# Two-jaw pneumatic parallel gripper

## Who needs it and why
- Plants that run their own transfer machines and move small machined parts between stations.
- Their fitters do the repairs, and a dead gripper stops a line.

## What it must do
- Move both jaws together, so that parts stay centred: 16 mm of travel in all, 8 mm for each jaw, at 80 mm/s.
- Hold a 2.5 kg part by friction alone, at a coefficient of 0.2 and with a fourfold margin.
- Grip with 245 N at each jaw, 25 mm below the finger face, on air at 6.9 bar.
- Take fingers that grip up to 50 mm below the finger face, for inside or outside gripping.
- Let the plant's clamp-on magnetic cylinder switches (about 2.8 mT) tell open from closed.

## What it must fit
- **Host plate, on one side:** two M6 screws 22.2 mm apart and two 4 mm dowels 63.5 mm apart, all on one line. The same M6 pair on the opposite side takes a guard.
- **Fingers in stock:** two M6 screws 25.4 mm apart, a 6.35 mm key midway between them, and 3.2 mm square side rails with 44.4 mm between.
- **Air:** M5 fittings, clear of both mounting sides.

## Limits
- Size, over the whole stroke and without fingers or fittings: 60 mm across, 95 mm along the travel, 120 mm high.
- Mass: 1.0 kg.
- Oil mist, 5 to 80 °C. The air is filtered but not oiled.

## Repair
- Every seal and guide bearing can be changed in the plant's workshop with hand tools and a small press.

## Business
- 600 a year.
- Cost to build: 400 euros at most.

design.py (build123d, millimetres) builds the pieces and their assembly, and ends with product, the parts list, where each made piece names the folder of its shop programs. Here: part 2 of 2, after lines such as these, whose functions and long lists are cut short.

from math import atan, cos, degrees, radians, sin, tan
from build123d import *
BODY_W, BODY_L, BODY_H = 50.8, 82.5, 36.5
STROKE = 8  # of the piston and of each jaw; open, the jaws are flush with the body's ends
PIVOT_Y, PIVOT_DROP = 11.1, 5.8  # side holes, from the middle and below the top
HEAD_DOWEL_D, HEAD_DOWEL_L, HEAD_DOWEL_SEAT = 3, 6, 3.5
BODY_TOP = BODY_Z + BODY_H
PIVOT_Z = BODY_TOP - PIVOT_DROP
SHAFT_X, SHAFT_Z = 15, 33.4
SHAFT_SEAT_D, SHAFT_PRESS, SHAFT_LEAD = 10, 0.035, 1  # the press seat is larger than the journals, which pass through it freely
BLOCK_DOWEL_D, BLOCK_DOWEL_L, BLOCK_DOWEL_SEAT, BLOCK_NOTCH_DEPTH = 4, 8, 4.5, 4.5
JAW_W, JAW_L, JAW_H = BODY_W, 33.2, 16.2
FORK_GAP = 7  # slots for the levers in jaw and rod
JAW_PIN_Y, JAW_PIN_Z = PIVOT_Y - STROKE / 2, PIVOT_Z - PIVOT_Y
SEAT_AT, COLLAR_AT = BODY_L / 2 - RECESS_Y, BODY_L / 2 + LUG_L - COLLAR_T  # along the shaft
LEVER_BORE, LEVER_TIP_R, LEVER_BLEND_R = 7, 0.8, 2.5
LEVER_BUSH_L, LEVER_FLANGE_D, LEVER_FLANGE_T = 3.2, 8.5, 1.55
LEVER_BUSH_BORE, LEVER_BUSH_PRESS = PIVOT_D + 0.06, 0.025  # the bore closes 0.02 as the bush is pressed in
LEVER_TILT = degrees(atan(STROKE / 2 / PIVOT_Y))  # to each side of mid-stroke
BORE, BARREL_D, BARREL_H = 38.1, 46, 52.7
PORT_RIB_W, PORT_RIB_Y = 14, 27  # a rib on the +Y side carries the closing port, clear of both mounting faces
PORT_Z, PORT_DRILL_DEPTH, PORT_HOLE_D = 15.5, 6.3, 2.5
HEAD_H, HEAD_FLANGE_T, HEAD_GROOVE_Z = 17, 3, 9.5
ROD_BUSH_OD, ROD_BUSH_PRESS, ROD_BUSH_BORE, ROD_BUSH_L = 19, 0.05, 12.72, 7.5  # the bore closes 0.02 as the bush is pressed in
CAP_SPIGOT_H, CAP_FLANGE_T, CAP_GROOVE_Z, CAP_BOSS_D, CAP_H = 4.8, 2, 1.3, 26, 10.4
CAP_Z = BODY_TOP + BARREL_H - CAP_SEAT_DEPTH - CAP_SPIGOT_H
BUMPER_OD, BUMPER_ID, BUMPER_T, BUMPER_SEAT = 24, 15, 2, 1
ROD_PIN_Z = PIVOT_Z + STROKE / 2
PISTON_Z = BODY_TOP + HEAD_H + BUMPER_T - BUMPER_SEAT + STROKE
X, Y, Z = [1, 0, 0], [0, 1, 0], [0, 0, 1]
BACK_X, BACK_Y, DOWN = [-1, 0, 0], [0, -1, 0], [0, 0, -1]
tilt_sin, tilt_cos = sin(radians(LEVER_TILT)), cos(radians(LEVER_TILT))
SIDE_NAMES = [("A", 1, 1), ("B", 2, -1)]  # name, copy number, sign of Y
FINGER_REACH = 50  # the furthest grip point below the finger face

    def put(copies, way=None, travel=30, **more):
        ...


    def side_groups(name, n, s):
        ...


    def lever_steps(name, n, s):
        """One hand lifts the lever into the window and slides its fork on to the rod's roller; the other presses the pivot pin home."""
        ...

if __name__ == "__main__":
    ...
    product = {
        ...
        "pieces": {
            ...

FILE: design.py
            "Block dowel": {"bought": f"ISO2338 {BLOCK_DOWEL_D}x{BLOCK_DOWEL_L}"},
            "Head dowel": {"bought": f"ISO2338 {HEAD_DOWEL_D}x{HEAD_DOWEL_L}"},
            "Barrel dowel": {"bought": f"ISO2338 {HEAD_DOWEL_D}x{HEAD_DOWEL_L}"},
        },
        "bodies": {
            "frame": ["Body-1"],
            "piston": ["Piston-1", "Piston rod-1", "Rod pin-1", "E-clip-1", "Piston screw-1", "Rod O-ring-1", "Piston seal-1",
                       "Piston seal-2", "Magnet ring-1", "Wear strip-1", "Bumper-1", "Bumper-2"],
            **{f"lever {name}": [f"Lever-{n}", f"Lever bush-{2 * n - 1}", f"Lever bush-{2 * n}"] for name, n, s in SIDE_NAMES},
            **{f"jaw {name}": [f"Jaw-{n}", f"Guide shaft-{n}", f"Jaw pin-{n}", f"Guide bush-{4 + n}"] for name, n, s in SIDE_NAMES},
            **{f"rod roller {name}": [f"Rod roller-{n}"] for name, n, s in SIDE_NAMES},
            **{f"jaw roller {name}": [f"Jaw roller-{n}"] for name, n, s in SIDE_NAMES},
        },
        "joins": [
            *[[f"{piece}-{n}", f"Jaw-{n}", "press"] for n in (1, 2) for piece in ("Guide shaft", "Jaw pin")],
            *[[f"Guide bush-{4 + n}", f"Jaw-{n}", "press"] for n in (1, 2)],
            *[[f"Guide bush-{n}", f"End block-{(n + 1) // 2}", "press"] for n in (1, 2, 3, 4)],
            *[[f"Lever bush-{n}", f"Lever-{(n + 1) // 2}", "press"] for n in (1, 2, 3, 4)],
            *[[f"{piece}-{n}", "Body-1", "press"] for n in (1, 2) for piece in ("Pivot pin", "Head dowel", "Block dowel")],
            *[[f"Bumper-{n}", "Piston-1", "glue"] for n in (1, 2)],
            *[[f"Tie bolt-{n}", "Body-1", "glue"] for n in (1, 2, 3, 4)],
            *[[f"Block screw-{n}", f"End block-{(n + 1) // 2}", "glue"] for n in (1, 2, 3, 4)],
            ["Piston screw-1", "Piston rod-1", "glue"],
            ["Rod bush-1", "Head-1", "press"],
            *[[f"Gland screw-{n}", "Head-1", "glue"] for n in (1, 2)],
            ["Barrel dowel-1", "Barrel-1", "press"],
            ["E-clip-1", "Rod pin-1", "snap"],
            ["Retaining ring-1", "Barrel-1", "snap"],
            ["Label-1", "Barrel-1", "glue"],
        ],
        # These press seats are held about their drawn sizes: their grip alone keeps the jaws on their shafts and the rod's bush against the air
        "tolerances": {
            "Jaw": {"features": [{"at": [-SHAFT_X, 0, SHAFT_Z], "d": SHAFT_SEAT_D, "size": "JS6"}]},
            "Guide shaft": {"features": [{"at": [(SHAFT_SEAT_D + SHAFT_PRESS) / 2, 0, (SEAT_AT + COLLAR_AT) / 2], "size": "js6"}]},
            "Rod bush": {"features": [{"at": [(ROD_BUSH_OD + ROD_BUSH_PRESS) / 2, 0, ROD_BUSH_L / 2], "size": "js7"}]},
            "Lever bush": {"features": [{"at": [(LEVER_BORE + LEVER_BUSH_PRESS) / 2, 0, -LEVER_BUSH_L / 2], "size": "js7"}]},
        },
        "joints": [
            {"name": "piston", "type": "slide", "on": "frame", "moves": "piston", "at": [0, 0, BODY_TOP + HEAD_H], "axis": DOWN, "range": [0, STROKE]},
            *[{"name": f"lever {name}", "type": "hinge", "on": "frame", "moves": f"lever {name}", "at": [0, s * PIVOT_Y, PIVOT_Z],
               "axis": [s, 0, 0], "range": [0, 2 * LEVER_TILT]} for name, n, s in SIDE_NAMES],
            *[{"name": f"jaw {name}", "type": "slide", "on": "frame", "moves": f"jaw {name}", "at": [-s * SHAFT_X, 0, SHAFT_Z],
               "axis": [0, s, 0], "range": [0, STROKE]} for name, n, s in SIDE_NAMES],
            *[{"name": f"rod roller {name}", "type": "hinge", "on": "piston", "moves": f"rod roller {name}", "at": [s * FORK_GAP / 4, 0, ROD_PIN_Z],
               "axis": X} for name, n, s in SIDE_NAMES],
            *[{"name": f"jaw roller {name}", "type": "hinge", "on": f"jaw {name}", "moves": f"jaw roller {name}", "at": [0, s * JAW_PIN_Y, JAW_PIN_Z],
               "axis": X} for name, n, s in SIDE_NAMES],
        ],
        "loops": [
            *[{"between": [f"lever {name}", f"rod roller {name}"], "type": "slot", "at": [s * FORK_GAP / 4, 0, ROD_PIN_Z], "axis": X,
               "along": [0, -s * tilt_cos, tilt_sin]} for name, n, s in SIDE_NAMES],
            *[{"between": [f"lever {name}", f"jaw roller {name}"], "type": "slot", "at": [0, s * JAW_PIN_Y, JAW_PIN_Z], "axis": X,
               "along": [0, s * tilt_sin, tilt_cos]} for name, n, s in SIDE_NAMES],
        ],
        "stops": [
            {"joint": "piston", "at": 0, "between": ["Jaw-1", "Jaw-2"]},
            {"joint": "piston", "at": STROKE, "between": ["Bumper-1", "Gland ring-1"]},
        ],
        # A cylinder has no peak: rated is its pull and peak its push, both at 6.9 bar and held for any time; the host's throttles set the speed
        "drives": [{"joint": "piston", "by": ["Barrel-1", "Piston-1"], "rated": 699, "peak": 786, "speed": 80, "brake": False}],
        # Both jaws share the payload, and hold it by friction between the user's fingers
        "tools": [{"on": "Jaw-1", "at": [0, 0, 0], "payload_kg": 2.5}],
        "order": [
            *[group for side in SIDE_NAMES for group in side_groups(*side)],
            {"group": "jaws", "steps": [put("@jaw A"), put("@jaw B", BACK_Y, 90)]},
            # Each roller is held in the rod's fork until the pin has entered it.
            {"group": "rod", "steps": [
                put("Piston rod-1"), put("Rod roller-2", DOWN, 12), put("Rod roller-1", DOWN, 12), put("Rod pin-1", BACK_X, 20), put("E-clip-1", Z, 15)]},
            # Seals and O-rings are stretched into their grooves, magnet and wear strip are wrapped round, and the retaining ring is drawn in with pliers
            {"group": "head", "steps": [
                put("Head-1"), put("Rod bush-1", DOWN, 18), put("Rod seal-1", Z, 20), put("Gland ring-1", Z, 20),
                put("Gland screw-1, Gland screw-2", Z, 15), put("Barrel O-ring-1", Z, 10)]},
            {"group": "piston", "steps": [
                put("Piston-1"), put("Magnet ring-1", BACK_X, 45), put("Wear strip-1", X, 45), put("Piston seal-1", DOWN, 10),
                put("Piston seal-2", Z, 10), put("Rod O-ring-1", DOWN, 10), put("Bumper-1", DOWN, 5), put("Bumper-2", Z, 5)]},
            {"group": "cap", "steps": [put("Rear cap-1"), put("Barrel O-ring-2", DOWN, 8)]},
            {"group": "barrel", "steps": [put("Barrel-1"), put("Barrel dowel-1", DOWN, 8)]},
            # The rod is held by its flats while the piston's screw is tightened.
            {"group": "ram", "steps": [put("@head"), put("@rod", DOWN, 35), put("@piston", Z, 10), put("Piston screw-1", Z, 25)]},
            put("Body-1"),
            put("Block dowel-1, Block dowel-2", DOWN, 35),
            put("Head dowel-1, Head dowel-2", Z, 10),
            put("@ram", Z, 15),
            put("@barrel", Z, 50),
            put("Tie bolt-1, Tie bolt-2, Tie bolt-3, Tie bolt-4", Z, 70),
            put("@cap", Z, 15),
            put("Retaining ring-1", Z, 10),
            # The cylinder now guides the rod, and the work is turned channel up.
            *[step for side in SIDE_NAMES for step in lever_steps(*side)],
            # The closed jaws go straight in: the forks' round tips ride over the rollers, and the levers swing out about 2 degrees and back.
            put("@jaws", DOWN, 30),
            # For service an end block slides off again once its two screws are out; with both off, the jaws come out of the forks.
            # A shaft is then pressed out by its long end, and a jaw pin is drawn by its thread.
            put("@block A", Y, 30),
            put("@block B", BACK_Y, 30),
            put("Block screw-1, Block screw-2, Block screw-3, Block screw-4", Z, 70),
            put("Label-1", BACK_Y, 25),
        ],
        "show": [
            {"move": {"piston": STROKE}, "seconds": 1.2}, {"move": {"piston": STROKE}, "seconds": 0.5},
            {"move": {"piston": 0}, "seconds": 1.2}, {"move": {"piston": 0}, "seconds": 0.7},
            {"move": {"piston": STROKE}, "seconds": 0.6}, {"move": {"piston": 0}, "seconds": 0.6},
            {"move": {"piston": STROKE}, "seconds": 0.6}, {"move": {"piston": 0}, "seconds": 0.6},
        ],
        "stands": False,
        "mounted": ["Body-1"],
        "spec": {
            "size": [BODY_W, BODY_L, BODY_TOP + BARREL_H],
            "grams": 850,
            "mates": [["Body-1", "M6"], ["Barrel-1", "M5"], ["Rear cap-1", "M5"], ["Jaw-1", "M6"], ["Jaw-2", "M6"]],
            # After friction a greased jaw closes with about 280 N at its face, 260 N at 25 mm below it (rated 245 N) and 245 N at 50 mm
            "work": [{"drive": "piston", "by": "fluid", "out": f"jaw {name}", "travel": STROKE, "newtons": 245, "rated": 699} for name, n, s in SIDE_NAMES],
            "loads": [
                {"in": "Barrel-1", "bar": 6.9},
                *[{"on": f"Jaw-{n}", "newtons": 393, "way": [0, s, 0], "at": [0, s * JAW_L / 2, -FINGER_REACH]} for name, n, s in SIDE_NAMES],
            ],
            "flows": [
                {"of": "air", "bar": 6.9, "in": [0, 0, CAP_Z + CAP_H - 1], "out": [0, BUMPER_OD / 2 + 3, CAP_Z - 0.7], "bore": 2},
                {"of": "air", "bar": 6.9, "in": [0, PORT_RIB_Y - 1, BODY_TOP + PORT_Z], "out": [0, BUMPER_OD / 2 + 3, PISTON_Z - 0.5], "bore": 2},
            ],
        },
    }
